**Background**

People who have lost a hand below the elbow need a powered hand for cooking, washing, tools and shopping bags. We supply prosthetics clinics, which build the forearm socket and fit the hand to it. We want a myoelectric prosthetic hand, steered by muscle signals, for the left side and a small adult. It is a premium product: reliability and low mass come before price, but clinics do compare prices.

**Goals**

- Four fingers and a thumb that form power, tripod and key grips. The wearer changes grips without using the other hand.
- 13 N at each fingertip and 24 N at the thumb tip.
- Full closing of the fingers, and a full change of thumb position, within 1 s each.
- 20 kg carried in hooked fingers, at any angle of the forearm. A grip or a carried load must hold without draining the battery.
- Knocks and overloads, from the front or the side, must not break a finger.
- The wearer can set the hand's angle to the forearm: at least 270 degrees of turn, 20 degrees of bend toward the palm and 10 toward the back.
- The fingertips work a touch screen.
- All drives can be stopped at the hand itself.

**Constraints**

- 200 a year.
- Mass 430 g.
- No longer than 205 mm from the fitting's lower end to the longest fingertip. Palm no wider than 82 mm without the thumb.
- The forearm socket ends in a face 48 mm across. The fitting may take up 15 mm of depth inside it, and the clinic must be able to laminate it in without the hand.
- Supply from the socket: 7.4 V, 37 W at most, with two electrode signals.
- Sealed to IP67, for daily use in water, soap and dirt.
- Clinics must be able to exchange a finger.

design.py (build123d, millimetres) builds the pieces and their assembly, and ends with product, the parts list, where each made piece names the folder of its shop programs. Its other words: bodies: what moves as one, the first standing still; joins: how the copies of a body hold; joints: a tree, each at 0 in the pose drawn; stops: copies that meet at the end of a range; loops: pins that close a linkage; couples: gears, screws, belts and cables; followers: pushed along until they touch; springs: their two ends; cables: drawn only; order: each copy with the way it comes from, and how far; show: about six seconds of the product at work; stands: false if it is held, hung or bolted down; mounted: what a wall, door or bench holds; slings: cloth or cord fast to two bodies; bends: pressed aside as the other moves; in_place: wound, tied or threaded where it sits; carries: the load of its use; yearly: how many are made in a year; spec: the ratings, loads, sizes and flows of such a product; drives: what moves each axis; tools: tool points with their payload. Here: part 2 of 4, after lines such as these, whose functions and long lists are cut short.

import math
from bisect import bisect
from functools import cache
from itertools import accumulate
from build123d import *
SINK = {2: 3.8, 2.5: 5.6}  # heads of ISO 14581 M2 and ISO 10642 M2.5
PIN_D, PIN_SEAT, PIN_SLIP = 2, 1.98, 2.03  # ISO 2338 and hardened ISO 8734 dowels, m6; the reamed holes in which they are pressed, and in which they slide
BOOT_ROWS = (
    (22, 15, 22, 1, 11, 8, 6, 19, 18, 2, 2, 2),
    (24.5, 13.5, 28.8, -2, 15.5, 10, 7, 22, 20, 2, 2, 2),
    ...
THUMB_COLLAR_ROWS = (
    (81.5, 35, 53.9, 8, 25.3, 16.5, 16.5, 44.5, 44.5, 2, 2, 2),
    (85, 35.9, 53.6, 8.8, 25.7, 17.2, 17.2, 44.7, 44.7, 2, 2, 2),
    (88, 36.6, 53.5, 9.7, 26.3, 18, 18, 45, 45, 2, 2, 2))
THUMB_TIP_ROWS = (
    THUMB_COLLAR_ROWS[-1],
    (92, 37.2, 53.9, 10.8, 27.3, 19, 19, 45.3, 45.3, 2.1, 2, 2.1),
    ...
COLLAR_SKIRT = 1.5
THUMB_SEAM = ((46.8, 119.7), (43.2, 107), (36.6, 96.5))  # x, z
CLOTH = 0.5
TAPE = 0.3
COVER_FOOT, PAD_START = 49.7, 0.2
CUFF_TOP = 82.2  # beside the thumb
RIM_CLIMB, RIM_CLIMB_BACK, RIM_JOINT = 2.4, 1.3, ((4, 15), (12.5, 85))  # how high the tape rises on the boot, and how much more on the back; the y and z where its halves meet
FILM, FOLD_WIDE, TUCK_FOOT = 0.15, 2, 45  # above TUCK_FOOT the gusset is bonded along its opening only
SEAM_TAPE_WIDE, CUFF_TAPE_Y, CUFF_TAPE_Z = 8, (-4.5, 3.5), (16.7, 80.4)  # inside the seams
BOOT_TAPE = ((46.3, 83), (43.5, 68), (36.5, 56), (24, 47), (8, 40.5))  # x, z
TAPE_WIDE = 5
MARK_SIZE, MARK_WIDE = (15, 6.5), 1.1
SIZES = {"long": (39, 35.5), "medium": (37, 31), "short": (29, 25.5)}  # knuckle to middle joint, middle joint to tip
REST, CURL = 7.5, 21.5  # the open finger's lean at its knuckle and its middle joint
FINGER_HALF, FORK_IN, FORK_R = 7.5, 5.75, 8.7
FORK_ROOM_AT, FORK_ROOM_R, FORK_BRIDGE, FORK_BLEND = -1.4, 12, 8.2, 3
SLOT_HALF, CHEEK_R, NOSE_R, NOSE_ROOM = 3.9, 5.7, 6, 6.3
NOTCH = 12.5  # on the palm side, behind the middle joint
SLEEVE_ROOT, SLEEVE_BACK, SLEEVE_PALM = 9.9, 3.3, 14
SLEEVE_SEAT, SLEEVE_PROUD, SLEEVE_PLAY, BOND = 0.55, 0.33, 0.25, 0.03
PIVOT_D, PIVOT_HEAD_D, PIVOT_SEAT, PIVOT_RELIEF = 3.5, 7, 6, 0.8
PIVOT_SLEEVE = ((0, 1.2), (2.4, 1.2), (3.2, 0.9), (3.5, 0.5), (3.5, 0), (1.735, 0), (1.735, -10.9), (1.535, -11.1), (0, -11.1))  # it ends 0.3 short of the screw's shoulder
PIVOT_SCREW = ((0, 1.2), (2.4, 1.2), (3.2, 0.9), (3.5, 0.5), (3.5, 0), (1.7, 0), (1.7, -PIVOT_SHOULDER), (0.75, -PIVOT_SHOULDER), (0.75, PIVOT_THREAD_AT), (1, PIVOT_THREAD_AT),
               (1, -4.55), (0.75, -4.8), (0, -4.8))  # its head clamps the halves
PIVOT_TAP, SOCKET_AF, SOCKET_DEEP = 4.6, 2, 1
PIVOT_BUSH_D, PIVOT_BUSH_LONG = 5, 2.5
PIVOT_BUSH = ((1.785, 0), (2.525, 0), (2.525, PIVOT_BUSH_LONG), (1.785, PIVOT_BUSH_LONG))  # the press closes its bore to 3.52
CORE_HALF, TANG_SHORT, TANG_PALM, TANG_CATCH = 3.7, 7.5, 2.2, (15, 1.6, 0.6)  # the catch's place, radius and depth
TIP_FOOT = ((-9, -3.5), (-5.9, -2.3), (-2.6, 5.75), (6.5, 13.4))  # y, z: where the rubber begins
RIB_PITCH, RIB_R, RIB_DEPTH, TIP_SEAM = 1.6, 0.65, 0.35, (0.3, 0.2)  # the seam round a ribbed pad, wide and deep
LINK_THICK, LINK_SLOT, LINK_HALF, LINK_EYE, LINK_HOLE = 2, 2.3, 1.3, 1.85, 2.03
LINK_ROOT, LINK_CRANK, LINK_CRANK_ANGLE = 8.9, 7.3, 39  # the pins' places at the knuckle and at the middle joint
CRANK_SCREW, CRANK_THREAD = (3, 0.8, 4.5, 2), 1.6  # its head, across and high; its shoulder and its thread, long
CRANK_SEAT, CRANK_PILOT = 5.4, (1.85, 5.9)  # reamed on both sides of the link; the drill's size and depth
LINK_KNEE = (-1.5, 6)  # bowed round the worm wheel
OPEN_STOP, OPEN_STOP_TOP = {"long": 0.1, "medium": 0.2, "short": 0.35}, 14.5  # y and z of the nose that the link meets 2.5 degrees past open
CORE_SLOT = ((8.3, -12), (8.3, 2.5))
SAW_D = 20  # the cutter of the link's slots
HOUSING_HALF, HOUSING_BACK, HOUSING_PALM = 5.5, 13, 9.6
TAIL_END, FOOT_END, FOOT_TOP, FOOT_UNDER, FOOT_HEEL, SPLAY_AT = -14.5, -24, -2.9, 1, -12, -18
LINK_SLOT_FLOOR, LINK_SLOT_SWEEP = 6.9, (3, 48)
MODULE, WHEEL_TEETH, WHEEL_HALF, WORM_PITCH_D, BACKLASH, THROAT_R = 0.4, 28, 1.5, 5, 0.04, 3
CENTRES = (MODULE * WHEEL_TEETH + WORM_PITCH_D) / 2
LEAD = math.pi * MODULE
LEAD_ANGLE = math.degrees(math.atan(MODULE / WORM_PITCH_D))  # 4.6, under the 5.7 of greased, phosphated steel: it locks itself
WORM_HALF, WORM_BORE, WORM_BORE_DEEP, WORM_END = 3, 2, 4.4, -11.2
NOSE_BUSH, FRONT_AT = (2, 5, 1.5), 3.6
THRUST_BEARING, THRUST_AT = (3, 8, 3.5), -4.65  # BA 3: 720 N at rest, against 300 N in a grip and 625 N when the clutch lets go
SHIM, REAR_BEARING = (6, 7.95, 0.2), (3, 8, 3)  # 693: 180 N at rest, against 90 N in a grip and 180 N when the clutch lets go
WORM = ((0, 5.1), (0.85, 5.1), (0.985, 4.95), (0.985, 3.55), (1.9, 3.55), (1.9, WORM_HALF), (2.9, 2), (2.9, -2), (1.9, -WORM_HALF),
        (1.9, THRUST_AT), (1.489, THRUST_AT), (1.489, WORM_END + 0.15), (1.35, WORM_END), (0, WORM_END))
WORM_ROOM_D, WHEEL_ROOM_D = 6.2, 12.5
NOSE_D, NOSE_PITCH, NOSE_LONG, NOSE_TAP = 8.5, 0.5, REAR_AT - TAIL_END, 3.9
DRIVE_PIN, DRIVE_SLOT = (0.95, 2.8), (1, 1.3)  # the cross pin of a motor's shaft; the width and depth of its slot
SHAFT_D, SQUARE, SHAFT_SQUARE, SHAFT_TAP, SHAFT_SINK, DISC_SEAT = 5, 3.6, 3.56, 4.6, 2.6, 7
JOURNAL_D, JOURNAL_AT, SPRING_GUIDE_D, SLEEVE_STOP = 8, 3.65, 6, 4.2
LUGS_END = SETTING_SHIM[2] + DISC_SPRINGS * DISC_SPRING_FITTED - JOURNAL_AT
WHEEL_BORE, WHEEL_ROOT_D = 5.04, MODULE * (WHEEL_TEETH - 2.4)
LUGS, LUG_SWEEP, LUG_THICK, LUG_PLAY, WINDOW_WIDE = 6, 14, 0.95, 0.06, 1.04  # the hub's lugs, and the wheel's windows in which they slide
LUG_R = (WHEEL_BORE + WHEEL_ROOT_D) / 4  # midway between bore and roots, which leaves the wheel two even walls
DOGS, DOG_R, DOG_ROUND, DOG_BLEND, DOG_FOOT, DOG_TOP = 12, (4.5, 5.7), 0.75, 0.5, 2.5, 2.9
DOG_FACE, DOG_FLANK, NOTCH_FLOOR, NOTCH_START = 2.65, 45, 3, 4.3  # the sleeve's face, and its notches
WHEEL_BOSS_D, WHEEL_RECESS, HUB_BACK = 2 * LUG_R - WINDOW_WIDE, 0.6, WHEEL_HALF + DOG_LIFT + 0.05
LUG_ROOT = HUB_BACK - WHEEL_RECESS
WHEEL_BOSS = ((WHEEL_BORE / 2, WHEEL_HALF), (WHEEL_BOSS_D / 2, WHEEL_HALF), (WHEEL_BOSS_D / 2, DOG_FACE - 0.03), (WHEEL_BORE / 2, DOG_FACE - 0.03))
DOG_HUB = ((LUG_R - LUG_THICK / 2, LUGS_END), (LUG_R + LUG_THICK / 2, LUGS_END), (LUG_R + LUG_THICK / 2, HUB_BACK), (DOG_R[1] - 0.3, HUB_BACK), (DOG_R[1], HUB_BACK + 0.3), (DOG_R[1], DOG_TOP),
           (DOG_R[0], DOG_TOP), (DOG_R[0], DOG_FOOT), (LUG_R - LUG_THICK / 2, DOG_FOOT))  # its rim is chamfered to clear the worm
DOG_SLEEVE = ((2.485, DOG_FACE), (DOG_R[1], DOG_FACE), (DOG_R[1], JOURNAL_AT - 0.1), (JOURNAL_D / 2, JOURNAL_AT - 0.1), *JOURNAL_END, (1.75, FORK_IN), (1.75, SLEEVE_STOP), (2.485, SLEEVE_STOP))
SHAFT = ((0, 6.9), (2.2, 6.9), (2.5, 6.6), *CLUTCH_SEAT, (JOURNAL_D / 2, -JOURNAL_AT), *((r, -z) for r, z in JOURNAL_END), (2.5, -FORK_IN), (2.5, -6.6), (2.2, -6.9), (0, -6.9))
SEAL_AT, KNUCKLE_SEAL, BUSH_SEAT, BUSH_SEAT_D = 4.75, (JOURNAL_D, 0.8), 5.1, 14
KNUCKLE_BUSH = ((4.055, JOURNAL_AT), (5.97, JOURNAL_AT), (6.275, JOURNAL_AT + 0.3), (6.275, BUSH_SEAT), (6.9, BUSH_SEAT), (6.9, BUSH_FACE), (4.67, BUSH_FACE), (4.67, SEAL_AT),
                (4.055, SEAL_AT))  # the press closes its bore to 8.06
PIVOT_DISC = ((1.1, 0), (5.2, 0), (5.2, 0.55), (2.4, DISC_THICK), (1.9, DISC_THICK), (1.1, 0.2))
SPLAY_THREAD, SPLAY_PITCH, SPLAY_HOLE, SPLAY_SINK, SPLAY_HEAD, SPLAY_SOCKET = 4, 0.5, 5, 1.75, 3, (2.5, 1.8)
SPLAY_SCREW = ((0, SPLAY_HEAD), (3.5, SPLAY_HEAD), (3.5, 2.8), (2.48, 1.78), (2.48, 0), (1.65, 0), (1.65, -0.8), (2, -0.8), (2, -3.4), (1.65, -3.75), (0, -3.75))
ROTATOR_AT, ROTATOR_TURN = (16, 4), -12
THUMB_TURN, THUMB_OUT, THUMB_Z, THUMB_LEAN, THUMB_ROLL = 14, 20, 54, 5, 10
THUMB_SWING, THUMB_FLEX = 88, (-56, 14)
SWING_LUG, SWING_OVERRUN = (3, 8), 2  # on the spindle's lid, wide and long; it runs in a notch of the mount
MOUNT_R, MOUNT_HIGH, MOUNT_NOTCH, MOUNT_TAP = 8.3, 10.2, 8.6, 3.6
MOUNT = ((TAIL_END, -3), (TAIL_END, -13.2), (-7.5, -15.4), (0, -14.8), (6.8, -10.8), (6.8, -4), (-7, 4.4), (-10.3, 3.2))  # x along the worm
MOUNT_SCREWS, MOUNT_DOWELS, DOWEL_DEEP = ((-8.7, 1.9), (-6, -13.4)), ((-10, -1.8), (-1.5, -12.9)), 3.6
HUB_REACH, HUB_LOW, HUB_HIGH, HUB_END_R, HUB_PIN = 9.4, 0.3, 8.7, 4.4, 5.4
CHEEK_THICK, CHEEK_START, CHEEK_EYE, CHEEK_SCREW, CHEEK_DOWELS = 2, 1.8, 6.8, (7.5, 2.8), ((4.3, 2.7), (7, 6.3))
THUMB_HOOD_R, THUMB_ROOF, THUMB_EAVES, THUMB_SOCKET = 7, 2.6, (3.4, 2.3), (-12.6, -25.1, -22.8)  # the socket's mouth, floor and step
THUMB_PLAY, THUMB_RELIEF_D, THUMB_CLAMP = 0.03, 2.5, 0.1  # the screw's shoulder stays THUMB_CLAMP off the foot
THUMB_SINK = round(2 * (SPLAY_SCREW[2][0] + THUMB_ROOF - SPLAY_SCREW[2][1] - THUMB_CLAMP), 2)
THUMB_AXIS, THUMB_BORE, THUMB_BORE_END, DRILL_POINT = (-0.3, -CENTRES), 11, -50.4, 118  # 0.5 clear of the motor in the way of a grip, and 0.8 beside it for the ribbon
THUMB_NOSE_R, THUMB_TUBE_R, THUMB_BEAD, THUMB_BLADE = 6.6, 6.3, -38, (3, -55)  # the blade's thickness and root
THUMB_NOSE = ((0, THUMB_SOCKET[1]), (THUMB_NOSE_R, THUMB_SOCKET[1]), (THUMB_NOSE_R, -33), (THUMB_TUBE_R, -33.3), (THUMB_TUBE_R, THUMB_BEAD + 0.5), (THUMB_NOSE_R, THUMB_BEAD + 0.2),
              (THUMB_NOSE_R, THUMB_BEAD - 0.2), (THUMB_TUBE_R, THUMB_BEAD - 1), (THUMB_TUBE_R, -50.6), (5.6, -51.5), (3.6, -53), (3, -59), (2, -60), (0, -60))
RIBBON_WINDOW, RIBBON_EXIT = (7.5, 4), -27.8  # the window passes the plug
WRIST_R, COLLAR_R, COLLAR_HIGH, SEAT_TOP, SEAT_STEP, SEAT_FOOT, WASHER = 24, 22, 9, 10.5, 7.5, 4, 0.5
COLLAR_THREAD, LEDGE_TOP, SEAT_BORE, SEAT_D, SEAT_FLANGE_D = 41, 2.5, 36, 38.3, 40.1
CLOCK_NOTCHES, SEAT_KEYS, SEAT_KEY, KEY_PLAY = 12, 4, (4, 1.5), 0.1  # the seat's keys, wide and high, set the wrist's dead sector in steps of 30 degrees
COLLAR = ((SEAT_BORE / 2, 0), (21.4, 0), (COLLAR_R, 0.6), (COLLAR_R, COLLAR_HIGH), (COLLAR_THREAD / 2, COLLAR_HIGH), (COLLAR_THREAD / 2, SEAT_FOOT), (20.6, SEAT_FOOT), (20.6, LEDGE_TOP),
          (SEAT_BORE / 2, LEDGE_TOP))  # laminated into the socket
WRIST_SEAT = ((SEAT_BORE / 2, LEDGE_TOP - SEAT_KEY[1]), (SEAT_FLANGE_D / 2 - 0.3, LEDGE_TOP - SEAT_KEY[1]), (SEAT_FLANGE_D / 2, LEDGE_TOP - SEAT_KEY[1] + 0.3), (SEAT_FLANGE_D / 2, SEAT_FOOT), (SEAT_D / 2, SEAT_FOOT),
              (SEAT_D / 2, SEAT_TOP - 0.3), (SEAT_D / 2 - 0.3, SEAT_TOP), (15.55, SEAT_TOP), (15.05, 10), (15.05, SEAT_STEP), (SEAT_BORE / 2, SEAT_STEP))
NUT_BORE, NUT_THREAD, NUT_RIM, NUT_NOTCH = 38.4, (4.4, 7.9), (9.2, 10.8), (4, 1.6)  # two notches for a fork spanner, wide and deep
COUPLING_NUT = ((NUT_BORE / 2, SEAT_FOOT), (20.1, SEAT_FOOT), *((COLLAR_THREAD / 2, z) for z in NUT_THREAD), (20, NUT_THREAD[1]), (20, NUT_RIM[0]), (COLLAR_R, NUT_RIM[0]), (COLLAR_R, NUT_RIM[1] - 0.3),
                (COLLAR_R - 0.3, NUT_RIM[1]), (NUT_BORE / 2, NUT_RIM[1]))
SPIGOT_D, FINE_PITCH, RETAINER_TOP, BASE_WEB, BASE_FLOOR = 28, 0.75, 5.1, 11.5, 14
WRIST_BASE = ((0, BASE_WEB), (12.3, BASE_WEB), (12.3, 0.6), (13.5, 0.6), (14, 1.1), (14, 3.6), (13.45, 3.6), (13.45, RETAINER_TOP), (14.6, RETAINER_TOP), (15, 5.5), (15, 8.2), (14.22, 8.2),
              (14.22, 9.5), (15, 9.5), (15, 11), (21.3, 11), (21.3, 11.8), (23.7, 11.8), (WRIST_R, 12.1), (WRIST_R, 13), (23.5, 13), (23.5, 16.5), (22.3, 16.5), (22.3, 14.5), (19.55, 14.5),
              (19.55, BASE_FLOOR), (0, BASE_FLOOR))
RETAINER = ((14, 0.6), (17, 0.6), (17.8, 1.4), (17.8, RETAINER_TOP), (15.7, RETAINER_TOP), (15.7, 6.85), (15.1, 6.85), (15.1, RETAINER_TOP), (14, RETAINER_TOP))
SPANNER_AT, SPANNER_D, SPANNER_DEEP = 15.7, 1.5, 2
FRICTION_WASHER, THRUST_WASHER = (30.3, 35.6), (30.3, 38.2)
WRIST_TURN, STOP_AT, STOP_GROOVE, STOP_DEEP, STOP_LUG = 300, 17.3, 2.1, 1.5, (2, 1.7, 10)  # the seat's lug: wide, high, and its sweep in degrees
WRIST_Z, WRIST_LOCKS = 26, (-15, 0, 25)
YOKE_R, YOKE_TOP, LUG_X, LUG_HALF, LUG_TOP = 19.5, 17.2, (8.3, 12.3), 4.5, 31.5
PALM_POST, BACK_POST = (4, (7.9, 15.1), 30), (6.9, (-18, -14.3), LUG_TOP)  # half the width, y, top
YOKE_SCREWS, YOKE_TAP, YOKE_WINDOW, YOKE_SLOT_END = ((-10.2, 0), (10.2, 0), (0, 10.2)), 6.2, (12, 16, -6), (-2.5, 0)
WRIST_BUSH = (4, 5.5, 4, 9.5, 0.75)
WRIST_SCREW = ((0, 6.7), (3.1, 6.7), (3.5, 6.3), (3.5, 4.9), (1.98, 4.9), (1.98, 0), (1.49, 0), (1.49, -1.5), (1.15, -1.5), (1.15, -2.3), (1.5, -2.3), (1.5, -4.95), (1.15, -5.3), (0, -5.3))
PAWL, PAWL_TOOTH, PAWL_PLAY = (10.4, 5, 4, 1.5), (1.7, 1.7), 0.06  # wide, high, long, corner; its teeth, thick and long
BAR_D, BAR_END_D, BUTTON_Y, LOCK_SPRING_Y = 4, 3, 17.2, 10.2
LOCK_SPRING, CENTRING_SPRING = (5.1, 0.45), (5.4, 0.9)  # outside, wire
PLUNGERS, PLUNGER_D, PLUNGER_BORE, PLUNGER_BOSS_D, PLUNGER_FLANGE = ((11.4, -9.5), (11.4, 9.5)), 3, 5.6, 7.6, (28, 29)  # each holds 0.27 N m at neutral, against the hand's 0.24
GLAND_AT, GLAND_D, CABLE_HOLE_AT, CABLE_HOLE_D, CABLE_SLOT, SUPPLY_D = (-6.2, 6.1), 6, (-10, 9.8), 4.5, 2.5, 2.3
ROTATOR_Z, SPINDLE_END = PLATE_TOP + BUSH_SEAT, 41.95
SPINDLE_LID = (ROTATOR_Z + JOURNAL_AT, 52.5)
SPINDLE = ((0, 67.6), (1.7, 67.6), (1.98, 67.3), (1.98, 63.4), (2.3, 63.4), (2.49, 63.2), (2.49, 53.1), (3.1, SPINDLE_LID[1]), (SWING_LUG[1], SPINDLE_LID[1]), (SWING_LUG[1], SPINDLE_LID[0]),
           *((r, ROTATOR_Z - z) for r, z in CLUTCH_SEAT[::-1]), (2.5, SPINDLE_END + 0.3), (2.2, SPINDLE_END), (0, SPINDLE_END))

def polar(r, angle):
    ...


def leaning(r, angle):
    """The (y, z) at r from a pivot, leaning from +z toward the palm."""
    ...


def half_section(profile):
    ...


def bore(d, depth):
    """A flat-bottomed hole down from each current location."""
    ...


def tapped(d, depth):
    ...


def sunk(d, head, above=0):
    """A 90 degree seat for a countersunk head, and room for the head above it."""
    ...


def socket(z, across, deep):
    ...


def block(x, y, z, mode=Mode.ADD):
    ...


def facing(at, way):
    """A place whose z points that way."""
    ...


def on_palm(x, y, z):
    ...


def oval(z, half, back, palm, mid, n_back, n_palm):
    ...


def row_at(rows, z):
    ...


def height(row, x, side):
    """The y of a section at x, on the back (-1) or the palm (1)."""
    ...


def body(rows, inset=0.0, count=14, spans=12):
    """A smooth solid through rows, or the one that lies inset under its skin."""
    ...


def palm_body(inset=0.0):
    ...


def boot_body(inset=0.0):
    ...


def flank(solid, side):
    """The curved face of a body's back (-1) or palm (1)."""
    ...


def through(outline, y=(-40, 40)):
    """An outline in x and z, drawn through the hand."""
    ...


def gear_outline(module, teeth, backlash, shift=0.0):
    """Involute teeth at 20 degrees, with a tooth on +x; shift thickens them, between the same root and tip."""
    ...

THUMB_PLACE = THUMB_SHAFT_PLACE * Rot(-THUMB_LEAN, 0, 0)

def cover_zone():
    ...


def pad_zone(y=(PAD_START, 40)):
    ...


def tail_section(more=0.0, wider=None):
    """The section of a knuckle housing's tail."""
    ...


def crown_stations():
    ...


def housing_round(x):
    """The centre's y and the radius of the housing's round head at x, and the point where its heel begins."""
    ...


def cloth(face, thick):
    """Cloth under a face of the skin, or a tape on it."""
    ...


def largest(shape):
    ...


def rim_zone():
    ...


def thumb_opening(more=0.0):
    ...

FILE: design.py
def make_back_cuff():
    """Both cuffs run on under the boot to the thumb's opening, as the inner leaf of its tuck."""
    above = Solid.make_box(120, 80, 60, Plane((-60, -40, CUFF_TOP)))
    return cloth(largest(flank(palm_body(), -1).cut(Pos(0.45, 2, -0.15) * cover_zone(), above, thumb_opening())), -CLOTH)


def make_palm_cuff():
    return cloth(largest(flank(palm_body(), 1).cut(Pos(0, -2, 0) * pad_zone(), Solid.make_box(120, 80, 60, Plane((-60, -40, 90))), thumb_opening())), -CLOTH)


def make_cuff_tape():
    """Inside the cuffs' seam on the thumb's side."""
    with BuildPart() as zone:
        block((0, 45), CUFF_TAPE_Y, CUFF_TAPE_Z)
        add(thumb_opening(), mode=Mode.SUBTRACT)
    with BuildPart() as tape:
        add(zone.part & palm_body(CLOTH))
        add(palm_body(CLOTH + TAPE), mode=Mode.SUBTRACT)
    return tape.part


def root_layer(low, high):
    """A ring on the cuffs, between two heights, from the rim tape's edge to the thumb's opening."""
    with BuildPart() as layer:
        add((rim_zone() - thumb_opening()) & palm_body(-high))
        add(palm_body(-low), mode=Mode.SUBTRACT)
    return layer.part


def make_gusset_film():
    """It welds the gusset to the cuffs: flat round the lower half of the root, and only along the fold in the upper half."""
    with BuildPart() as tuck:
        block((-10, 50), (-30, 40), (TUCK_FOOT, 90))
        add(thumb_opening(FOLD_WIDE), mode=Mode.SUBTRACT)
    with BuildPart() as film:
        add(root_layer(0, FILM))
        add(tuck.part, mode=Mode.SUBTRACT)
    return film.part


def make_boot_gusset():
    """The outer leaf of a tuck that lies hidden under the smooth boot, 11 mm deep in the web. The boot stands on it, and draws it out as the thumb opens and turns.

    No less than 31 mm of cloth lie between the thumb's collar and a bond on the shells: the knit, which gives 2 times, is stretched 1.5 times in the tripod grip and 1.9 times at the ends of both ranges.
    """
    return root_layer(FILM, FILM + TAPE)


@cache
def boot_panel(side):
    with BuildPart() as panel:
        thicken(largest(flank(boot_body(), side) - palm_body(CLOTH)), amount=-CLOTH)
        add(palm_body(-FILM - TAPE), mode=Mode.SUBTRACT)
    return panel.part


def make_back_boot():
    return boot_panel(-1)


def make_palm_boot():
    return boot_panel(1)


def seam_tape(zone):
    """It laps both panels of the boot from inside, from the gusset to the collar's skirt."""
    with BuildPart() as tape:
        for side in (-1, 1):
            thicken(largest(boot_panel(side).faces().filter_by(GeomType.OFFSET)[0] & zone), amount=TAPE)
        add(palm_body(-FILM - TAPE), mode=Mode.SUBTRACT)
        add(collar_skirt(CLOTH - 0.1), mode=Mode.SUBTRACT)
    return tape.part


def make_ridge_tape():
    with BuildPart() as zone:
        with BuildSketch(Plane.YZ.offset(BOOT_ROWS[0][2])):
            Polygon(*((row[6] + side * SEAM_TAPE_WIDE / 2, row[0]) for side in (1, -1) for row in BOOT_ROWS[::side]), align=None)
        extrude(amount=40)
        block((0, BOOT_ROWS[-1][7]), (0, 30), (BOOT_ROWS[-5][0], 90), Mode.SUBTRACT)
        block((0, 70), (0, 30), (BOOT_ROWS[-1][0] - COLLAR_SKIRT - 0.05, 90), Mode.SUBTRACT)
    return seam_tape(zone.part)


def make_web_tape():
    with BuildPart() as zone:
        with BuildSketch(Plane.XY.offset(BOOT_ROWS[-4][0])):
            with BuildLine() as seam:
                Line(*((row[1], row[5]) for row in (BOOT_ROWS[-3], BOOT_ROWS[-1])))
            SlotArc(seam.wire(), SEAM_TAPE_WIDE)
        extrude(amount=BOOT_ROWS[-1][0] - BOOT_ROWS[-4][0] - 0.3)
    return seam_tape(zone.part)


def rim_climb():
    return Pos(RIM_CLIMB_BACK, 0, 0) * palm_body(-RIM_CLIMB)


def rim_tape(side):
    """It lies on the gusset and climbs the boot, and so laps their seam all round. It is formed in two halves, which meet end to end."""
    with BuildPart() as tape:
        add(rim_zone() & palm_body(-FILM - 2 * TAPE))
        add(boot_body(-TAPE) & rim_climb())
        add(palm_body(-FILM - TAPE), mode=Mode.SUBTRACT)
        add(boot_body(), mode=Mode.SUBTRACT)
        with BuildSketch(Plane.YZ):
            Polygon(*(*RIM_JOINT, *((40 * side, z) for y, z in RIM_JOINT[::-1]))[::-side], align=None)
        extrude(amount=60, mode=Mode.INTERSECT)
    return tape.part


def make_rim_tape():
    return rim_tape(1)


def make_back_rim_tape():
    return rim_tape(-1)


def make_side_tape():
    zone = Solid.make_box(30, TAPE_WIDE, COVER_FOOT - 13.3, Plane((-45, -TAPE_WIDE / 2, 13.1)))
    with BuildPart() as tape:
        for side in (-1, 1):
            thicken(largest(flank(palm_body(), side) & zone), amount=TAPE)
    return tape.part


def make_boot_tape():
    with BuildSketch() as outline:
        with BuildLine() as middle:
            Spline(*BOOT_TAPE)
        trace(middle.line, line_width=TAPE_WIDE - 0.6)
    return cloth(largest(largest(flank(boot_body(), 1) & through(outline.sketch)) - Pos(0, 0.15, 0) * rim_climb()), TAPE)


def make_button_ring():
    """A bonded ring by which the thumb finds the wrist button."""
    with BuildSketch() as outline:
        with Locations((0, WRIST_Z - 1)):
            SlotOverall(*MARK_SIZE)
            SlotOverall(MARK_SIZE[0] - 2 * MARK_WIDE, MARK_SIZE[1] - 2 * MARK_WIDE, mode=Mode.SUBTRACT)
    return cloth(largest(flank(palm_body(), 1) & through(outline.sketch)), TAPE)


# ---- Fingers

def inner_rows(size):
    long = SIZES[size][0]
    return (oval(-9.5, FINGER_HALF, -11.4, 8.6, 0, 3, 5.5), oval(2, FINGER_HALF, -11.4, 8.6, 0, 3, 5.5), oval(10, FINGER_HALF, -11, 8.4, 0, 2.9, 4.8),
            oval(long - 7, 7.1, -8.7, 6.7, 0, 2.9, 4), oval(long, 6.7, -7.7, 6, 0, 3, 4), oval(long + 6.5, 5.9, -6.9, 5.7, 0, 3, 4))


def inner_body(size, inset=0.0):
    return body(inner_rows(size), inset, 9, 12)


def sleeve_ends(size):
    """The sleeve's two ends from the side, as lines in y and z; the far one is slanted."""
    long = SIZES[size][0]
    slope = (SLEEVE_PALM - SLEEVE_BACK) / 15
    return ((-13, SLEEVE_ROOT), (10, SLEEVE_ROOT)), ((10, long - SLEEVE_PALM - 3 * slope), (-13, long - SLEEVE_BACK + 5 * slope))


def sleeve_zone(size, play=0.0):
    with BuildPart() as zone:
        with BuildSketch(Plane.YZ):
            Polygon(*((y, z + side * play) for side, end in zip((1, -1.3), sleeve_ends(size)) for y, z in end), align=None)
        extrude(amount=10, both=True)
    return zone.part


def inner_side(size):
    """The inner segment from the side: round at the knuckle, with a round cheek at the middle joint."""
    long = SIZES[size][0]
    with BuildSketch() as side:
        with BuildLine():
            root = ThreePointArc(polar(FORK_R, 160), (0, -FORK_R), (FORK_R, 0))
            Polyline(root @ 1, (10, 12), (10, long - 12), (CHEEK_R, long - 2), (CHEEK_R, long))
            cheek = CenterArc((0, long), CHEEK_R, 0, 168)
            Polyline(cheek @ 1, (-6.6, long), (-13, long), (-13, 16), root @ 0)
        make_face()
    return side.sketch


def link_room(size):
    """The pocket in each half, in which the link and the tip's core swing; its nose is the stop on which the finger homes."""
    long = SIZES[size][0]
    with BuildSketch() as room:
        Polygon((-8.2, 4), (5.8, 4), (5.8, 10), (4.6, long - 11), (4.6, long), (-5.7, long), (-5.7, long - 5), (-8.2, 10), align=None)
        with Locations((0, long)):
            Circle(NOSE_ROOM)
        with Locations((OPEN_STOP[size], OPEN_STOP_TOP)):
            RectangleRounded(10, 12, 1.5, align=(Align.MIN, Align.MAX), mode=Mode.SUBTRACT)
        fillet(vertices().filter_by(lambda v: abs(v.Y - OPEN_STOP_TOP) < 0.01).sort_by(Axis.X)[-1], 1.6)
    return room.sketch


def fork_room():
    with BuildPart() as room:
        with BuildSketch(Plane.YZ.offset(-5)):
            with Locations((FORK_ROOM_AT, 0)):
                Circle(FORK_ROOM_R)
        extrude(amount=FORK_IN + 5)
        fillet(edges().group_by(Axis.X)[-1], FORK_BLEND)
    with BuildPart() as bridge:
        Box(FORK_IN + 5, 22, 14, align=(Align.MAX, Align.MAX, Align.MAX))
        fillet(edges().filter_by(Axis.Y).group_by(Axis.Z)[-1].sort_by(Axis.X)[-1], FORK_BLEND)
    return room.part, Pos(FORK_IN - 0.5, FORK_ROOM_AT - 2, FORK_BRIDGE) * bridge.part


@cache
def finger_half(size):
    """The inner segment's half on the thumb's side."""
    long = SIZES[size][0]
    with BuildPart() as half:
        add(inner_body(size))
        extrude(Plane.YZ * inner_side(size), amount=10, mode=Mode.INTERSECT)
        add(sleeve_zone(size) - inner_body(size, SLEEVE_SEAT), mode=Mode.SUBTRACT)
        for room in fork_room():
            add(room, mode=Mode.SUBTRACT)
        extrude(Plane.YZ * link_room(size), amount=SLOT_HALF, both=True, mode=Mode.SUBTRACT)
        block((-1, SLOT_HALF), (0, 12), (long - NOTCH + FORK_BLEND, long + 8), Mode.SUBTRACT)
        with BuildSketch(Plane.XZ):
            with Locations((SLOT_HALF, long - NOTCH)):
                RectangleRounded(12, 10, FORK_BLEND, align=(Align.MAX, Align.MIN))
        extrude(amount=-12, mode=Mode.SUBTRACT)
        with BuildSketch(Plane.YZ):
            Rectangle(SQUARE, SQUARE)
            with Locations((0, long)):
                Circle(PIVOT_D / 2)
        extrude(amount=10, mode=Mode.SUBTRACT)
        with Locations(facing((10, 0, 0), (1, 0, 0))):
            bore(2 * PIVOT_DISC[1][0] + 0.2, 10 - DISC_SEAT)
        with Locations(facing((10, 0, long), (1, 0, 0))):
            bore(PIVOT_HEAD_D + 0.2, 10 - PIVOT_SEAT)
    return half.part


def finger_half_mirrored(size):
    with BuildPart() as half:
        add(mirror(finger_half(size), Plane.YZ, mode=Mode.PRIVATE))
    return half.part


def grip_sleeve(size):
    with BuildPart() as sleeve:
        add(inner_body(size, -SLEEVE_PROUD))
        add(sleeve_zone(size, SLEEVE_PLAY), mode=Mode.INTERSECT)
        add(inner_body(size, SLEEVE_SEAT - BOND), mode=Mode.SUBTRACT)
    return sleeve.part


def tip_rows(size):
    long = SIZES[size][1]
    return (oval(-4, 6.4, -7, 3.4, -0.5, 2.6, 3), oval(4, 6.7, -7.5, 3.6, -0.5, 2.6, 3), oval(0.33 * long, 6.6, -7, 3.8, -0.3, 2.5, 3), oval(0.52 * long, 6.4, -5.7, 4.9, 0.2, 2.5, 2.7),
            oval(long - 8.5, 6.2, -4, 5.6, 0.2, 2.5, 2.4), oval(long - 4.2, 5.7, -3.1, 4.9, 0.1, 2.4, 2.3), oval(long - 1.7, 4.5, -2.4, 3.2, -0.2, 2.3, 2.2),
            oval(long - 0.45, 2.6, -1.7, 1.3, -0.4, 2.1, 2.1), oval(long, 0.7, -0.9, -0.1, -0.5, 2, 2))


def rib_cutter(middle, ends, z):
    """A curved furrow across a pad, with flanks at 30 degrees: deepest at the middle, and out of the skin just past both ends."""
    arc = Edge.make_three_point_arc(*(Vector(*p, z) for p in (ends[0], middle, ends[1])))
    centre = arc.arc_center
    away = (centre - Vector(*middle, z)).normalized()
    corners = [centre + away * (arc.radius + out) + (0, 0, up) for up, out in (polar(RIB_R / math.cos(math.radians(30)), 60 * k) for k in range(6))]
    return Solid.revolve(Face(Wire.make_polygon(corners)), 360, Axis(centre, (0, 0, 1))) & Solid.make_cylinder((Vector(*ends[0]) - Vector(*middle)).length + 0.3, 4, Plane((*middle, z - 2)))


def pad_seam(plane, points, core):
    """The cutter of the seam round a ribbed pad; points give its line from the side, and core its floor."""
    with BuildPart() as cutter:
        with BuildSketch(plane):
            SlotArc(Edge.make_three_point_arc(*points), TIP_SEAM[0])
        extrude(amount=40, both=True)
        add(core, mode=Mode.SUBTRACT)
    return cutter.part


def tang_outline(size):
    """The tip's core from the side."""
    long = SIZES[size][1]
    end, (catch_at, catch_r, catch_deep) = long - TANG_SHORT, TANG_CATCH
    crank = leaning(LINK_CRANK, LINK_CRANK_ANGLE - CURL)
    with BuildSketch() as side:
        with BuildLine():
            nose = CenterArc((0, 0), NOSE_R, 180, 200)
            Polyline(nose @ 1, (crank[0] + 2.3, crank[1] + 1), (TANG_PALM, 12), (TANG_PALM, end - 1.9))
            ThreePointArc((TANG_PALM, end - 1.9), (0.3, end), (-1.6, end - 1.6))
            Polyline((-1.6, end - 1.6), (-4.6, 0.33 * long), (-NOSE_R + 0.4, 4), nose @ 0)
        make_face()
        with Locations((TANG_PALM + catch_r - catch_deep, min(catch_at, end - 3.6))):
            Circle(catch_r, mode=Mode.SUBTRACT)
    return side.sketch


@cache
def tip_outside(size):
    long, rows = SIZES[size][1], tip_rows(size)
    with BuildPart() as tip:
        add(body(rows, 0.0, 22, 10))
        with BuildSketch(Plane.YZ):  # what the inner segment and the core's fork take
            Polygon(*TIP_FOOT, (9, TIP_FOOT[-1][1]), (9, -9), (-9, -9), align=None)
        extrude(amount=9, both=True, mode=Mode.SUBTRACT)
        for side in (-1, 1):  # a narrow tongue runs on between the cheeks
            with BuildSketch(Plane.YZ.offset(side * CORE_HALF)):
                Polygon((-9, -5), (-9, 4.4), (-5, 5.2), TIP_FOOT[2], (0, 0), align=None)
            extrude(amount=side * 5, mode=Mode.SUBTRACT)
        first, last = max(0.42 * long, 14), long - 2
        count = int((last - first) / RIB_PITCH) + 1
        for k in range(count):
            z = last - k * RIB_PITCH
            row = row_at(rows, z)
            wide = row[2] * 0.86 * min(1, math.sqrt((count - k) / 3.5))
            lift = RIB_R + 0.12
            add(rib_cutter((0, row[4] + RIB_R - RIB_DEPTH), [(x + math.copysign(0.5 * lift, x), height(row, x, 1) + 0.9 * lift) for x in (-wide, wide)], z), mode=Mode.SUBTRACT)
        seam = ((-0.3, long - 0.9), (1.2, (long + first) / 2 - 1.5), (row_at(rows, first)[4] + 0.5, first - 2.2))
        add(pad_seam(Plane.YZ, seam, body(rows[:-1], TIP_SEAM[1], 16, 10)), mode=Mode.SUBTRACT)
    return tip.part


def fingertip(size):
    """Conductive rubber; it clicks into the notch of its core."""
    with BuildPart() as tip:
        add(tip_outside(size))
        extrude(Plane.YZ * tang_outline(size), amount=CORE_HALF + 0.03, both=True, mode=Mode.SUBTRACT)
    return tip.part


def housing_outline(x):
    centre, r, heel = housing_round(x)
    back = centre - r
    corners = [heel, Vector(x, FOOT_UNDER, FOOT_HEEL), Vector(x, FOOT_UNDER, FOOT_END - 1), Vector(x, back, FOOT_END - 1), Vector(x, back, 0)]
    return Wire([Edge.make_three_point_arc(corners[-1], (x, centre, r), heel), *(Edge.make_line(a, b) for a, b in zip(corners, corners[1:]))])


def make_knuckle_housing():
    with BuildPart() as housing:
        add(Solid.make_loft([housing_outline(x) for x in crown_stations()]))
        block((-9, 9), (-15, FOOT_TOP), (FOOT_END - 2, TAIL_END), Mode.SUBTRACT)
        block((-9, 9), (-15, 5), (FOOT_END - 2, FOOT_END), Mode.SUBTRACT)
        with BuildSketch(Plane.YZ):
            Circle(WHEEL_ROOM_D / 2)
            with Locations((0, LINK_ROOT)):
                Circle(PIN_SEAT / 2)
        extrude(amount=9, both=True, mode=Mode.SUBTRACT)
        with Locations(*(facing((side * (BUSH_SEAT + 1), 0, 0), (side, 0, 0)) for side in (-1, 1))):
            bore(BUSH_SEAT_D, 1)
        with BuildSketch(Plane.YZ):
            SlotArc(link_slot_path(), SAW_D)
        extrude(amount=LINK_SLOT / 2, both=True, mode=Mode.SUBTRACT)
        with Locations(facing((0, -CENTRES, TAIL_END), (0, 0, -1))):
            for d, to in worm_bores():
                bore(d, to - TAIL_END)
        with Locations(on_palm(0, FOOT_UNDER + 0.1, SPLAY_AT)):
            bore(SPLAY_THREAD, FOOT_UNDER - FOOT_TOP + 0.2)
    return housing.part


def link_slot_path():
    return Edge.make_circle(LINK_SLOT_FLOOR + SAW_D / 2, start_angle=90 - LINK_SLOT_SWEEP[1], end_angle=90 - LINK_SLOT_SWEEP[0])

def worm_bores():
    """Diameter and far end of each step of the worm's bore: motor thread, both bearings, worm, nose bush, relief."""
    return ((NOSE_D, TAIL_END + NOSE_TAP), (REAR_BEARING[1], THRUST_AT + 1.1), (WORM_ROOM_D, FRONT_AT), (NOSE_BUSH[1], FRONT_AT + NOSE_BUSH[2]), (3.8, FRONT_AT + NOSE_BUSH[2] + 0.3))


# ---- Thumb, outside

def thumb_nose():
    """Its bead holds the tip, and its blade keeps the tip from turning."""
    with BuildPart() as nose:
        revolve(half_section(THUMB_NOSE), Axis.Z)
        with BuildSketch(Plane.YZ):
            with Locations(*((side * (THUMB_BLADE[0] / 2 + 4), THUMB_BLADE[1]) for side in (-1, 1))):
                RectangleRounded(8, 10, 1.6, align=(Align.CENTER, Align.MAX))
        extrude(amount=THUMB_TUBE_R, both=True, mode=Mode.SUBTRACT)
    return Pos(*THUMB_AXIS) * nose.part


@cache
def thumb_tip_outside():
    with BuildPart() as tip:
        add(body(THUMB_TIP_ROWS, 0.0, 20, 10))
        for k in range(12):
            z = 117.5 - k * RIB_PITCH
            row = row_at(THUMB_TIP_ROWS, z)
            x = row[1] + 0.55 * (row[7] - row[1]) * min(1, (12 - k) / 4.5)
            lift = RIB_R + 0.15
            add(rib_cutter((row[1] - RIB_R + RIB_DEPTH, row[5]), [(x - 0.75 * lift, height(row, x, side) + side * 0.7 * lift) for side in (-1, 1)], z), mode=Mode.SUBTRACT)
        add(pad_seam(Plane.XZ, THUMB_SEAM, body(THUMB_TIP_ROWS[:-1], TIP_SEAM[1], 16, 10)), mode=Mode.SUBTRACT)
    return tip.part


def make_thumb_tip():
    with BuildPart() as tip:
        add(thumb_tip_outside())
        add(THUMB_PLACE * thumb_nose(), mode=Mode.SUBTRACT)
    return tip.part


def collar_skirt(inset):
    foot = THUMB_COLLAR_ROWS[0]
    return body(((foot[0] - COLLAR_SKIRT, *foot[1:]), (foot[0] + 1, *foot[1:])), inset, 2, 10)


def make_thumb_collar():
    """Its skirt, lies inside the boot's end and is bonded to it. A fine seam carries on the line of the boot's tape."""
    with BuildPart() as seam:
        block([BOOT_TAPE[0][0] + side * TIP_SEAM[0] / 2 for side in (-1, 1)], (THUMB_COLLAR_ROWS[-1][5], 40), (THUMB_COLLAR_ROWS[0][0], THUMB_COLLAR_ROWS[-1][0]))
        add(body(THUMB_COLLAR_ROWS, TIP_SEAM[1], 4, 10), mode=Mode.SUBTRACT)
    with BuildPart() as collar:
        add(body(THUMB_COLLAR_ROWS, 0.0, 4, 10))
        add(seam.part, mode=Mode.SUBTRACT)
        add(collar_skirt(CLOTH + 0.05))
        with Locations(THUMB_PLACE * Pos(*THUMB_AXIS, -20)):
            bore(2 * THUMB_NOSE_R + 0.2, 30)
    return collar.part


def thumb_reliefs():
    """The centres of the socket's two relieved corners."""
    inside = THUMB_RELIEF_D / 2 * math.sqrt(0.5) - 0.05
    return [(side * (HOUSING_HALF - inside), FOOT_UNDER - inside) for side in (-1, 1)]


def make_thumb_body():
    """The thumb's bone: a socket that the screw clamps on the foot of the drive's housing, and a tube that stands clear of the motor.

    When the clutch lets go, at 60 N on the pad, the tube's end has moved 0.15 of its 0.5: the motor bears no load.
    """
    mouth, floor, step = THUMB_SOCKET
    roof, side = FOOT_UNDER + THUMB_ROOF, THUMB_HOOD_R
    with BuildPart() as thumb:
        with BuildSketch(Plane.XY.offset(mouth)):
            with Locations(THUMB_AXIS):
                Circle(side)
                high = roof - THUMB_AXIS[1]
                Polygon(*((hand * x, y) for hand in (1, -1) for x, y in ((side, 0), (side, high - THUMB_EAVES[1]), (side - THUMB_EAVES[0], high))[::hand]), align=None)
        extrude(amount=floor - mouth)
        with BuildSketch(Plane.YZ):  # the step that clears the boot
            with Locations((THUMB_AXIS[1] + THUMB_NOSE_R, step)):
                RectangleRounded(10, 10, 1.6, align=(Align.MIN, Align.MAX))
        extrude(amount=side + 1, both=True, mode=Mode.SUBTRACT)
        add(thumb_nose())
        with BuildSketch(Plane.XY.offset(mouth)):
            add(Pos(0, -0.1) * tail_section(0.1, THUMB_PLAY))
            with Locations(*thumb_reliefs()):
                Circle(THUMB_RELIEF_D / 2)
        extrude(amount=FOOT_END - 0.1 - mouth, mode=Mode.SUBTRACT)
        point = THUMB_BORE_END - THUMB_BORE / 2 / math.tan(math.radians(DRILL_POINT / 2))
        add(Pos(*THUMB_AXIS) * turned([(0, mouth), (THUMB_BORE / 2, mouth), (THUMB_BORE / 2, THUMB_BORE_END), (0, point)]), mode=Mode.SUBTRACT)
        with Locations(on_palm(0, roof, SPLAY_AT)):
            bore(SPLAY_HOLE + 0.1, THUMB_ROOF)
            sunk(SPLAY_HOLE + 0.1, THUMB_SINK)
        with BuildSketch(Plane.YZ):
            with Locations((THUMB_AXIS[1], RIBBON_EXIT)):
                SlotOverall(*RIBBON_WINDOW)
        extrude(amount=-side - 1, mode=Mode.SUBTRACT)
    return thumb.part


def make_thumb_hub():
    with BuildPart() as hub:
        with BuildSketch(Plane.XY.offset(HUB_LOW)):
            with Locations((-HUB_END_R, 0)):
                Rectangle(HUB_END_R + HUB_REACH, 2 * FORK_IN, align=(Align.MIN, Align.CENTER))
            fillet(vertices().group_by(Axis.X)[0], 4)
        extrude(amount=HUB_HIGH - HUB_LOW)
        with Locations(on_palm(CHEEK_SCREW[0], FORK_IN, CHEEK_SCREW[1])):
            bore(2, 2 * FORK_IN)
        with Locations(*(on_palm(x, FORK_IN, z) for x, z in CHEEK_DOWELS)):
            bore(PIN_SEAT, 2 * FORK_IN)
        with Locations(Rot(THUMB_ROLL, 0, 0) * Pos(0, 0, HUB_HIGH + 2)):
            bore(SHAFT_D, 20)
        with Locations(Rot(THUMB_ROLL, 0, 0) * facing((-HUB_END_R, 0, HUB_PIN), (-1, 0, 0))):
            bore(PIN_SEAT, 2 * HUB_END_R + 0.3)
    return hub.part


def cheek_outline(side):
    with BuildSketch() as outline:
        with BuildLine():
            eye = CenterArc((THUMB_OUT, 0), CHEEK_EYE, -120, 200)
            Polyline(eye @ 1, (HUB_REACH, HUB_HIGH), (CHEEK_START, HUB_HIGH), (CHEEK_START, HUB_LOW), (CHEEK_SCREW[0], HUB_LOW), eye @ 0)
        make_face()
        fillet(vertices().group_by(Axis.X)[0], 1.5)
    return outline.sketch if side > 0 else mirror(outline.sketch, Plane.XZ, mode=Mode.PRIVATE)


def thumb_cheek(side):
    """One plate of the fork; two dowels take its torque. The two differ in the side of their countersinks."""
    with BuildPart() as cheek:
        extrude(cheek_outline(side), amount=CHEEK_THICK, dir=(0, 0, 1))
        with Locations((CHEEK_SCREW[0], side * CHEEK_SCREW[1], CHEEK_THICK)):
            bore(2.2, CHEEK_THICK)
            sunk(2.2, SINK[2])
        with Locations(*((x, side * z, CHEEK_THICK) for x, z in CHEEK_DOWELS)):
            bore(PIN_SLIP, CHEEK_THICK)
        with Locations((THUMB_OUT, 0, 0)):
            Box(SQUARE, SQUARE, 3 * CHEEK_THICK, mode=Mode.SUBTRACT)
    return cheek.part


def make_back_cheek():
    return thumb_cheek(1)


def make_palm_cheek():
    return thumb_cheek(-1)


def square_end(z, long):
    """Four flats on a shaft, from z to its end."""
    with BuildSketch(Plane.XY.offset(z)) as flats:
        Rectangle(8, 8)
        Rectangle(SHAFT_SQUARE, SHAFT_SQUARE, mode=Mode.SUBTRACT)
    extrude(flats.sketch, amount=long, mode=Mode.SUBTRACT)


def make_rotator_spindle():
    """The thumb's upright axis; its lid keeps the grease in the mount."""
    with BuildPart() as spindle:
        revolve(half_section(SPINDLE), Axis.Z)
        with BuildSketch(Plane.XY.offset(SPINDLE_LID[0])):
            Rectangle(20, 20)
            Circle(WHEEL_ROOM_D / 2 - 0.1, mode=Mode.SUBTRACT)
            Rectangle(10, SWING_LUG[0], align=(Align.MIN, Align.CENTER), mode=Mode.SUBTRACT)
        extrude(amount=SPINDLE_LID[1] - SPINDLE_LID[0], mode=Mode.SUBTRACT)
        square_end(ROTATOR_Z - SLEEVE_STOP, -3)
        with Locations(facing((0, 0, SPINDLE_END), (0, 0, -1))):
            tapped(2, SHAFT_TAP)
            sunk(2, SHAFT_SINK)
        with Locations(facing((5, 0, THUMB_Z + HUB_PIN), (1, 0, 0))):  # H7, a push fit; the hub holds the pin
            bore(PIN_D, 10)
    return spindle.part


def make_rotator_mount():
    """The case of the rotator's worm and wheel; the ends of its notch stop the thumb's swing."""
    low, high = THUMB_TURN - ROTATOR_TURN - SWING_OVERRUN, THUMB_TURN - ROTATOR_TURN + THUMB_SWING + SWING_OVERRUN
    with BuildPart() as mount:
        with BuildSketch():
            Polygon(*MOUNT, align=None)
            Circle(MOUNT_R)
        extrude(amount=MOUNT_HIGH)
        Hole(WHEEL_ROOM_D / 2)
        with BuildSketch(Plane.XY.offset(MOUNT_NOTCH)):
            Polygon((0, 0), polar(15, low), polar(15, high), align=None)
            offset(amount=SWING_LUG[0] / 2)
        extrude(amount=MOUNT_HIGH, mode=Mode.SUBTRACT)
        with Locations(facing((TAIL_END, -CENTRES, BUSH_SEAT), (-1, 0, 0))):
            for d, to in worm_bores():
                bore(d, to - TAIL_END)
        with Locations(*(facing((x, y, 0), (0, 0, -1)) for x, y in MOUNT_SCREWS)):
            tapped(2, MOUNT_TAP)
        with Locations(*(facing((x, y, 0), (0, 0, -1)) for x, y in MOUNT_DOWELS)):
            bore(PIN_SLIP, DOWEL_DEEP)
    return mount.part


# ---- Fingers, inside

def tip_core(size):
    with BuildPart() as core:
        extrude(Plane.YZ * tang_outline(size), amount=CORE_HALF, both=True)
        with BuildSketch(Plane.YZ):
            Circle(PIVOT_BUSH_D / 2)
        extrude(amount=CORE_HALF, both=True, mode=Mode.SUBTRACT)
        with Locations(facing((-CORE_HALF, *leaning(LINK_CRANK, LINK_CRANK_ANGLE - CURL)), (-1, 0, 0))):
            bore(CRANK_SCREW[0] + 0.1, CRANK_SCREW[1])
            bore(PIN_D, CRANK_SEAT)
            bore(*CRANK_PILOT)
            bore(CRANK_THREAD, 2 * CORE_HALF)
        with BuildSketch(Plane.YZ):
            SlotArc(Edge.make_line(*CORE_SLOT), SAW_D)
        extrude(amount=LINK_SLOT / 2, both=True, mode=Mode.SUBTRACT)
    return core.part


def link_ends(size):
    """The link's two pins in the open finger, as (y, z) from the knuckle."""
    joint, crank = leaning(SIZES[size][0], REST), leaning(LINK_CRANK, LINK_CRANK_ANGLE + REST)
    return (0, LINK_ROOT), (joint[0] + crank[0], joint[1] + crank[1])


def link_length(size):
    return math.dist(*link_ends(size))


def link(size):
    """It crosses the inner segment, from the knuckle housing to the palm side of the tip."""
    long = link_length(size)
    with BuildPart() as bar:
        with BuildSketch():
            with BuildLine() as middle:
                FilletPolyline((0, 0), LINK_KNEE, (0, long - 8), (0, long), radius=8)
            SlotArc(middle.wire(), 2 * LINK_HALF)
            with Locations((0, 0), (0, long)):
                Circle(LINK_EYE)
                Circle(LINK_HOLE / 2, mode=Mode.SUBTRACT)
        extrude(amount=LINK_THICK)
    return bar.part


def turned(profile):
    with BuildPart() as piece:
        revolve(half_section(profile), Axis.Z)
    return piece.part


def ring(bore_d, outside, high):
    with BuildPart() as piece:
        with BuildSketch():
            Circle(outside / 2)
            Circle(bore_d / 2, mode=Mode.SUBTRACT)
        extrude(amount=high)
    return piece.part


def make_pivot_sleeve():
    with BuildPart() as sleeve:
        revolve(half_section(PIVOT_SLEEVE), Axis.Z)
        socket(PIVOT_SLEEVE[0][1], SOCKET_AF, SOCKET_DEEP)
        with Locations(facing((0, 0, PIVOT_SLEEVE[-1][1]), (0, 0, -1))):
            tapped(2, PIVOT_TAP)
    return sleeve.part


def socket_screw(profile, across=SOCKET_AF, deep=SOCKET_DEEP):
    with BuildPart() as screw:
        revolve(half_section(profile), Axis.Z)
        socket(profile[0][1], across, deep)
    return screw.part


def make_pivot_screw():
    return socket_screw(PIVOT_SCREW)


def make_splay_screw():
    return socket_screw(SPLAY_SCREW, *SPLAY_SOCKET)


def make_wrist_pivot_screw():
    return socket_screw(WRIST_SCREW)


def make_pivot_bush():
    return turned(PIVOT_BUSH)


def make_pivot_disc():
    return turned(PIVOT_DISC)


# ---- Knuckle drive

def make_worm():
    """One right-hand start, bonded in its bearings. The gearmotor's shaft floats in it and drives it by a cross pin, so that no thrust reaches the gearhead."""
    root, out = WORM_PITCH_D / 2 - 1.25 * MODULE, WORM_PITCH_D / 2 + 1.25 * MODULE
    half = lambda r: LEAD / 4 + (r - WORM_PITCH_D / 2) * math.tan(math.radians(20))
    with BuildPart() as turn:
        sweep(half_section([(root, -half(root)), (out, -half(out)), (out, half(out)), (root, half(root))]), Edge.make_helix(LEAD, LEAD, WORM_PITCH_D / 2), is_frenet=True)
    with BuildPart() as worm:
        add(turned(WORM).rotate(Axis.Z, 40))
        for k in range(-3, 3):
            add(Pos(0, 0, k * LEAD) * turn.part, mode=Mode.SUBTRACT)
        with Locations(facing((0, 0, WORM_END), (0, 0, -1))):
            bore(WORM_BORE, WORM_BORE_DEEP)
        with BuildSketch(Plane.XY.offset(WORM_END)):
            SlotCenterToCenter(DRIVE_PIN[1], DRIVE_SLOT[0])
        extrude(amount=DRIVE_SLOT[1], mode=Mode.SUBTRACT)
    return worm.part


def make_nose_bush():
    return ring(NOSE_BUSH[0], NOSE_BUSH[1] + 0.03, NOSE_BUSH[2])


def lug_ring(wide):
    """The sections of the hub's lugs, or of the wheel's windows."""
    with BuildSketch() as lugs:
        with PolarLocations(0, LUGS):
            SlotArc(Edge.make_circle(LUG_R, start_angle=-LUG_SWEEP / 2, end_angle=LUG_SWEEP / 2), wide)
    return lugs.sketch


def make_worm_wheel():
    """Case-hardened; its flanks are hollow, and wrap the worm along a line. It turns on the shaft between a shoulder and the sleeve, and never leaves the worm's plane.

    Its roots bear 250 MPa in the thumb's grip and 520 when the clutch lets go, its flanks 1110 and 1590. They slide at 0.15 m/s, phosphated, in lithium grease with MoS2.
    """
    twist = math.degrees(math.tan(math.radians(LEAD_ANGLE)) / (MODULE * WHEEL_TEETH / 2))
    teeth = lambda z: gear_outline(MODULE, WHEEL_TEETH, BACKLASH, THROAT_R - math.sqrt(THROAT_R ** 2 - z ** 2))
    with BuildPart() as wheel:
        loft([Pos(0, 0, z) * Rot(0, 0, z * twist) * teeth(z) for z in (-WHEEL_HALF, 0, WHEEL_HALF)])
        revolve(half_section(WHEEL_BOSS), Axis.Z)
        Hole(WHEEL_BORE / 2)
        with BuildSketch(Plane.XY.offset(WHEEL_HALF)):  # room for the ring from which the lugs rise
            Circle(LUG_R + WINDOW_WIDE / 2)
            Circle(WHEEL_BOSS_D / 2, mode=Mode.SUBTRACT)
        extrude(amount=-WHEEL_RECESS, mode=Mode.SUBTRACT)
        extrude(lug_ring(WINDOW_WIDE), amount=WHEEL_HALF, both=True, mode=Mode.SUBTRACT)
    return wheel.part


def dog_blend():
    """Half the width of a dog's foot, and the angle from its top at which its round meets the blend."""
    rise, reach = DOG_FOOT + DOG_BLEND - (DOG_TOP - DOG_ROUND), DOG_ROUND + DOG_BLEND
    return math.sqrt(reach ** 2 - rise ** 2), math.degrees(math.acos(rise / reach))


def notch_half(z):
    """Half the width of a notch at z; both its flanks touch the dog."""
    return DOG_ROUND / math.cos(math.radians(DOG_FLANK)) - (z - (DOG_TOP - DOG_ROUND)) * math.tan(math.radians(DOG_FLANK))


def make_dog_hub():
    """The sliding half of the overload clutch. Its lugs pass through the wheel, which drives them, and the springs press on their ends.

    Its round dogs stay fully seated up to 3.3 N m, let go at 3.5 N m, and fall in again 30 degrees on; the finger then homes on its open stop.
    """
    foot, angle = dog_blend()
    with BuildPart() as dog:
        with BuildSketch(Plane.YZ.offset(DOG_R[0] - 0.5)):
            with BuildLine():
                top = CenterArc((0, DOG_TOP - DOG_ROUND), DOG_ROUND, 90 - angle, 2 * angle)
                TangentArc(top @ 0, (foot, DOG_FOOT), tangent=-(top % 0))
                TangentArc(top @ 1, (-foot, DOG_FOOT), tangent=top % 1)
                Line((-foot, DOG_FOOT), (foot, DOG_FOOT))
            make_face()
        extrude(amount=DOG_R[1] - DOG_R[0] + 1)
        revolve(half_section(DOG_HUB), Axis.Z, mode=Mode.INTERSECT)
    with BuildPart() as hub:
        revolve(half_section(DOG_HUB), Axis.Z)
        split(bisect_by=Plane.XY.offset(DOG_FOOT), keep=Keep.BOTTOM)
        with PolarLocations(0, DOGS):
            add(dog.part)
        with BuildSketch(Plane.XY.offset(LUGS_END)):
            Circle(DOG_R[1])
            add(lug_ring(WINDOW_WIDE - LUG_PLAY), mode=Mode.SUBTRACT)
        extrude(amount=LUG_ROOT - LUGS_END, mode=Mode.SUBTRACT)
    return hub.part


def make_knuckle_shaft():
    with BuildPart() as shaft:
        revolve(half_section(SHAFT), Axis.Z)
        for side, start in ((1, SLEEVE_STOP), (-1, -FORK_IN)):  # a square at each end drives the finger
            square_end(start, 4 * side)
            with Locations(facing((0, 0, side * SHAFT[0][1]), (0, 0, side))):
                tapped(2, SHAFT_TAP)
                sunk(2, SHAFT_SINK)
    return shaft.part


def make_shaft_sleeve():
    """The notched half of the clutch. It is pressed home against the shoulder of the shaft's square."""
    with BuildPart() as notch:
        for z in (DOG_FACE, NOTCH_FLOOR):
            with BuildSketch(Plane.XY.offset(z)):
                with Locations((NOTCH_START - notch_half(z) + notch_half(NOTCH_FLOOR), 0)):
                    Rectangle(3, 2 * notch_half(z), align=(Align.MIN, Align.CENTER))
        loft()
    with BuildPart() as sleeve:
        revolve(half_section(DOG_SLEEVE), Axis.Z)
        with PolarLocations(0, DOGS):
            add(notch.part, mode=Mode.SUBTRACT)
        block((-SQUARE / 2, SQUARE / 2), (-SQUARE / 2, SQUARE / 2), (SLEEVE_STOP, FORK_IN), Mode.SUBTRACT)
    return sleeve.part


def make_knuckle_bush():
    return turned(KNUCKLE_BUSH)


# ---- Wrist

def make_collar():
    """Knurled outside, so that the socket's resin grips it. It is laminated alone; the hand is set on its notched ledge, and does not turn while it is fixed."""
    with BuildPart() as collar:
        revolve(half_section(COLLAR), Axis.Z)
        with BuildSketch():
            with PolarLocations(COLLAR_THREAD / 2, CLOCK_NOTCHES):
                RectangleRounded(5, SEAT_KEY[0] + KEY_PLAY, 0.8, align=(Align.MAX, Align.CENTER))
        extrude(amount=LEDGE_TOP, mode=Mode.SUBTRACT)
    return collar.part


def stop_outline(wide, turn=0):
    """The seat's stop lug, or all that it passes over while the wrist turns so far."""
    half = (STOP_LUG[2] + turn) / 2
    with BuildSketch() as outline:
        for start in (-90 - half, -90):
            SlotArc(Edge.make_circle(STOP_AT, start_angle=start, end_angle=start + half), wide)
    return outline.sketch


def make_wrist_seat():
    """The hand turns in it, until the lug on its top ends the turn. Its keys stand in the collar's notches, and the coupling nut clamps its flange on the ledge."""
    with BuildPart() as seat:
        revolve(half_section(WRIST_SEAT), Axis.Z)
        with BuildSketch():
            Circle(COLLAR_R)
            with PolarLocations(SEAT_BORE / 2, SEAT_KEYS):
                Rectangle(6, SEAT_KEY[0], mode=Mode.SUBTRACT)
        extrude(amount=LEDGE_TOP, mode=Mode.SUBTRACT)
        extrude(Plane.XY.offset(SEAT_TOP) * stop_outline(STOP_LUG[0]), amount=STOP_LUG[1])
    return seat.part


def make_coupling_nut():
    """It turns alone, captive between the seat's flange and the base, so that the supply's lead is not twisted. A fork spanner reaches its rim between socket and hand: 10 N m, dry."""
    with BuildPart() as nut:
        revolve(half_section(COUPLING_NUT), Axis.Z)
        with BuildSketch(Plane.XY.offset(NUT_RIM[0])):
            with PolarLocations(COLLAR_R - NUT_NOTCH[1], 2):
                RectangleRounded(6, NUT_NOTCH[0], 0.8, align=(Align.MIN, Align.CENTER))
        extrude(amount=NUT_RIM[1] - NUT_RIM[0], mode=Mode.SUBTRACT)
    return nut.part


def make_wrist_base():
    with BuildPart() as base:
        revolve(half_section(WRIST_BASE), Axis.Z)
        with Locations(*((x, y, BASE_FLOOR) for x, y in YOKE_SCREWS)):
            bore(2.2, BASE_FLOOR - BASE_WEB)
        with Locations((*GLAND_AT, BASE_FLOOR)):
            bore(GLAND_D, BASE_FLOOR - BASE_WEB)
        extrude(Plane.XY.offset(SEAT_TOP + WASHER) * stop_outline(STOP_GROOVE, WRIST_TURN), amount=STOP_DEEP, mode=Mode.SUBTRACT)
    return base.part


def make_retainer():
    with BuildPart() as retainer:
        revolve(half_section(RETAINER), Axis.Z)
        with Locations(*(facing((side * SPANNER_AT, 0, RETAINER[0][1]), (0, 0, -1)) for side in (-1, 1))):
            bore(SPANNER_D, SPANNER_DEEP)
    return retainer.part


def make_friction_washer():
    return ring(*FRICTION_WASHER, WASHER)


def make_thrust_washer():
    """The stop lug passes through it, and keeps it on the seat."""
    with BuildPart() as washer:
        add(ring(*THRUST_WASHER, WASHER))
        extrude(stop_outline(STOP_LUG[0] + 0.2), amount=WASHER, mode=Mode.SUBTRACT)
    return washer.part

def make_wrist_yoke():
    with BuildPart() as yoke:
        with BuildSketch(Plane.XY.offset(BASE_FLOOR)):
            Circle(YOKE_R)
            with Locations(GLAND_AT):
                Circle(GLAND_D / 2 - 0.5, mode=Mode.SUBTRACT)
            with Locations((0, YOKE_WINDOW[2])):  # room for the sectors; the supply's plug passes here, and its lead goes through the slot
                RectangleRounded(*YOKE_WINDOW[:2], 3, mode=Mode.SUBTRACT)
            SlotArc(Edge.make_line(GLAND_AT, YOKE_SLOT_END), CABLE_SLOT + 0.5, mode=Mode.SUBTRACT)
        extrude(amount=YOKE_TOP - BASE_FLOOR)
        with BuildSketch(Plane.XY.offset(YOKE_TOP)):
            with Locations((LUG_X[0], 0)):
                Rectangle(LUG_X[1] - LUG_X[0], 2 * PLUNGERS[1][1], align=(Align.MIN, Align.CENTER))
            with Locations(*PLUNGERS):
                Circle(PLUNGER_BOSS_D / 2)
            fillet(vertices().filter_by(lambda v: abs(v.Y) < PLUNGERS[1][1] - 1), 1.6)
            with Locations((-LUG_X[1], 0)):
                Rectangle(LUG_X[1] - LUG_X[0], 2 * LUG_HALF, align=(Align.MIN, Align.CENTER))
        extrude(amount=LUG_TOP - YOKE_TOP)
        for half, y, top in (PALM_POST, BACK_POST):
            block((-half, half), y, (YOKE_TOP, top))
        with Locations(facing((15, 0, WRIST_Z), (1, 0, 0))):
            bore(WRIST_BUSH[1], 30)
        with Locations(on_palm(0, PALM_POST[1][1], WRIST_Z)):
            bore(BAR_D, 10)
            bore(LOCK_SPRING[0] + 0.3, PALM_POST[1][1] - LOCK_SPRING_Y)
        with BuildSketch(Plane.XZ.offset(-BACK_POST[1][1])):  # the pawl's guide
            with Locations((0, WRIST_Z)):
                RectangleRounded(PAWL[0] + PAWL_PLAY, PAWL[1] + PAWL_PLAY, PAWL[3] + PAWL_PLAY / 2)
        extrude(amount=5, mode=Mode.SUBTRACT)
        with Locations(*(facing((x, y, BASE_FLOOR), (0, 0, -1)) for x, y in PLUNGERS)):
            bore(PLUNGER_BORE, PLUNGER_FLANGE[1] - BASE_FLOOR)
            bore(PLUNGER_D, LUG_TOP - BASE_FLOOR)
        with Locations(*(facing((x, y, BASE_FLOOR), (0, 0, -1)) for x, y in YOKE_SCREWS)):
            tapped(2, YOKE_TAP)
    return yoke.part


def on_post(y, post, flexion):
    """The point of a sector that lies at y on a post's top when the wrist is bent so far."""
    return tuple(Vector(y, post[2] - WRIST_Z).rotate(Axis.Z, flexion))[:2]
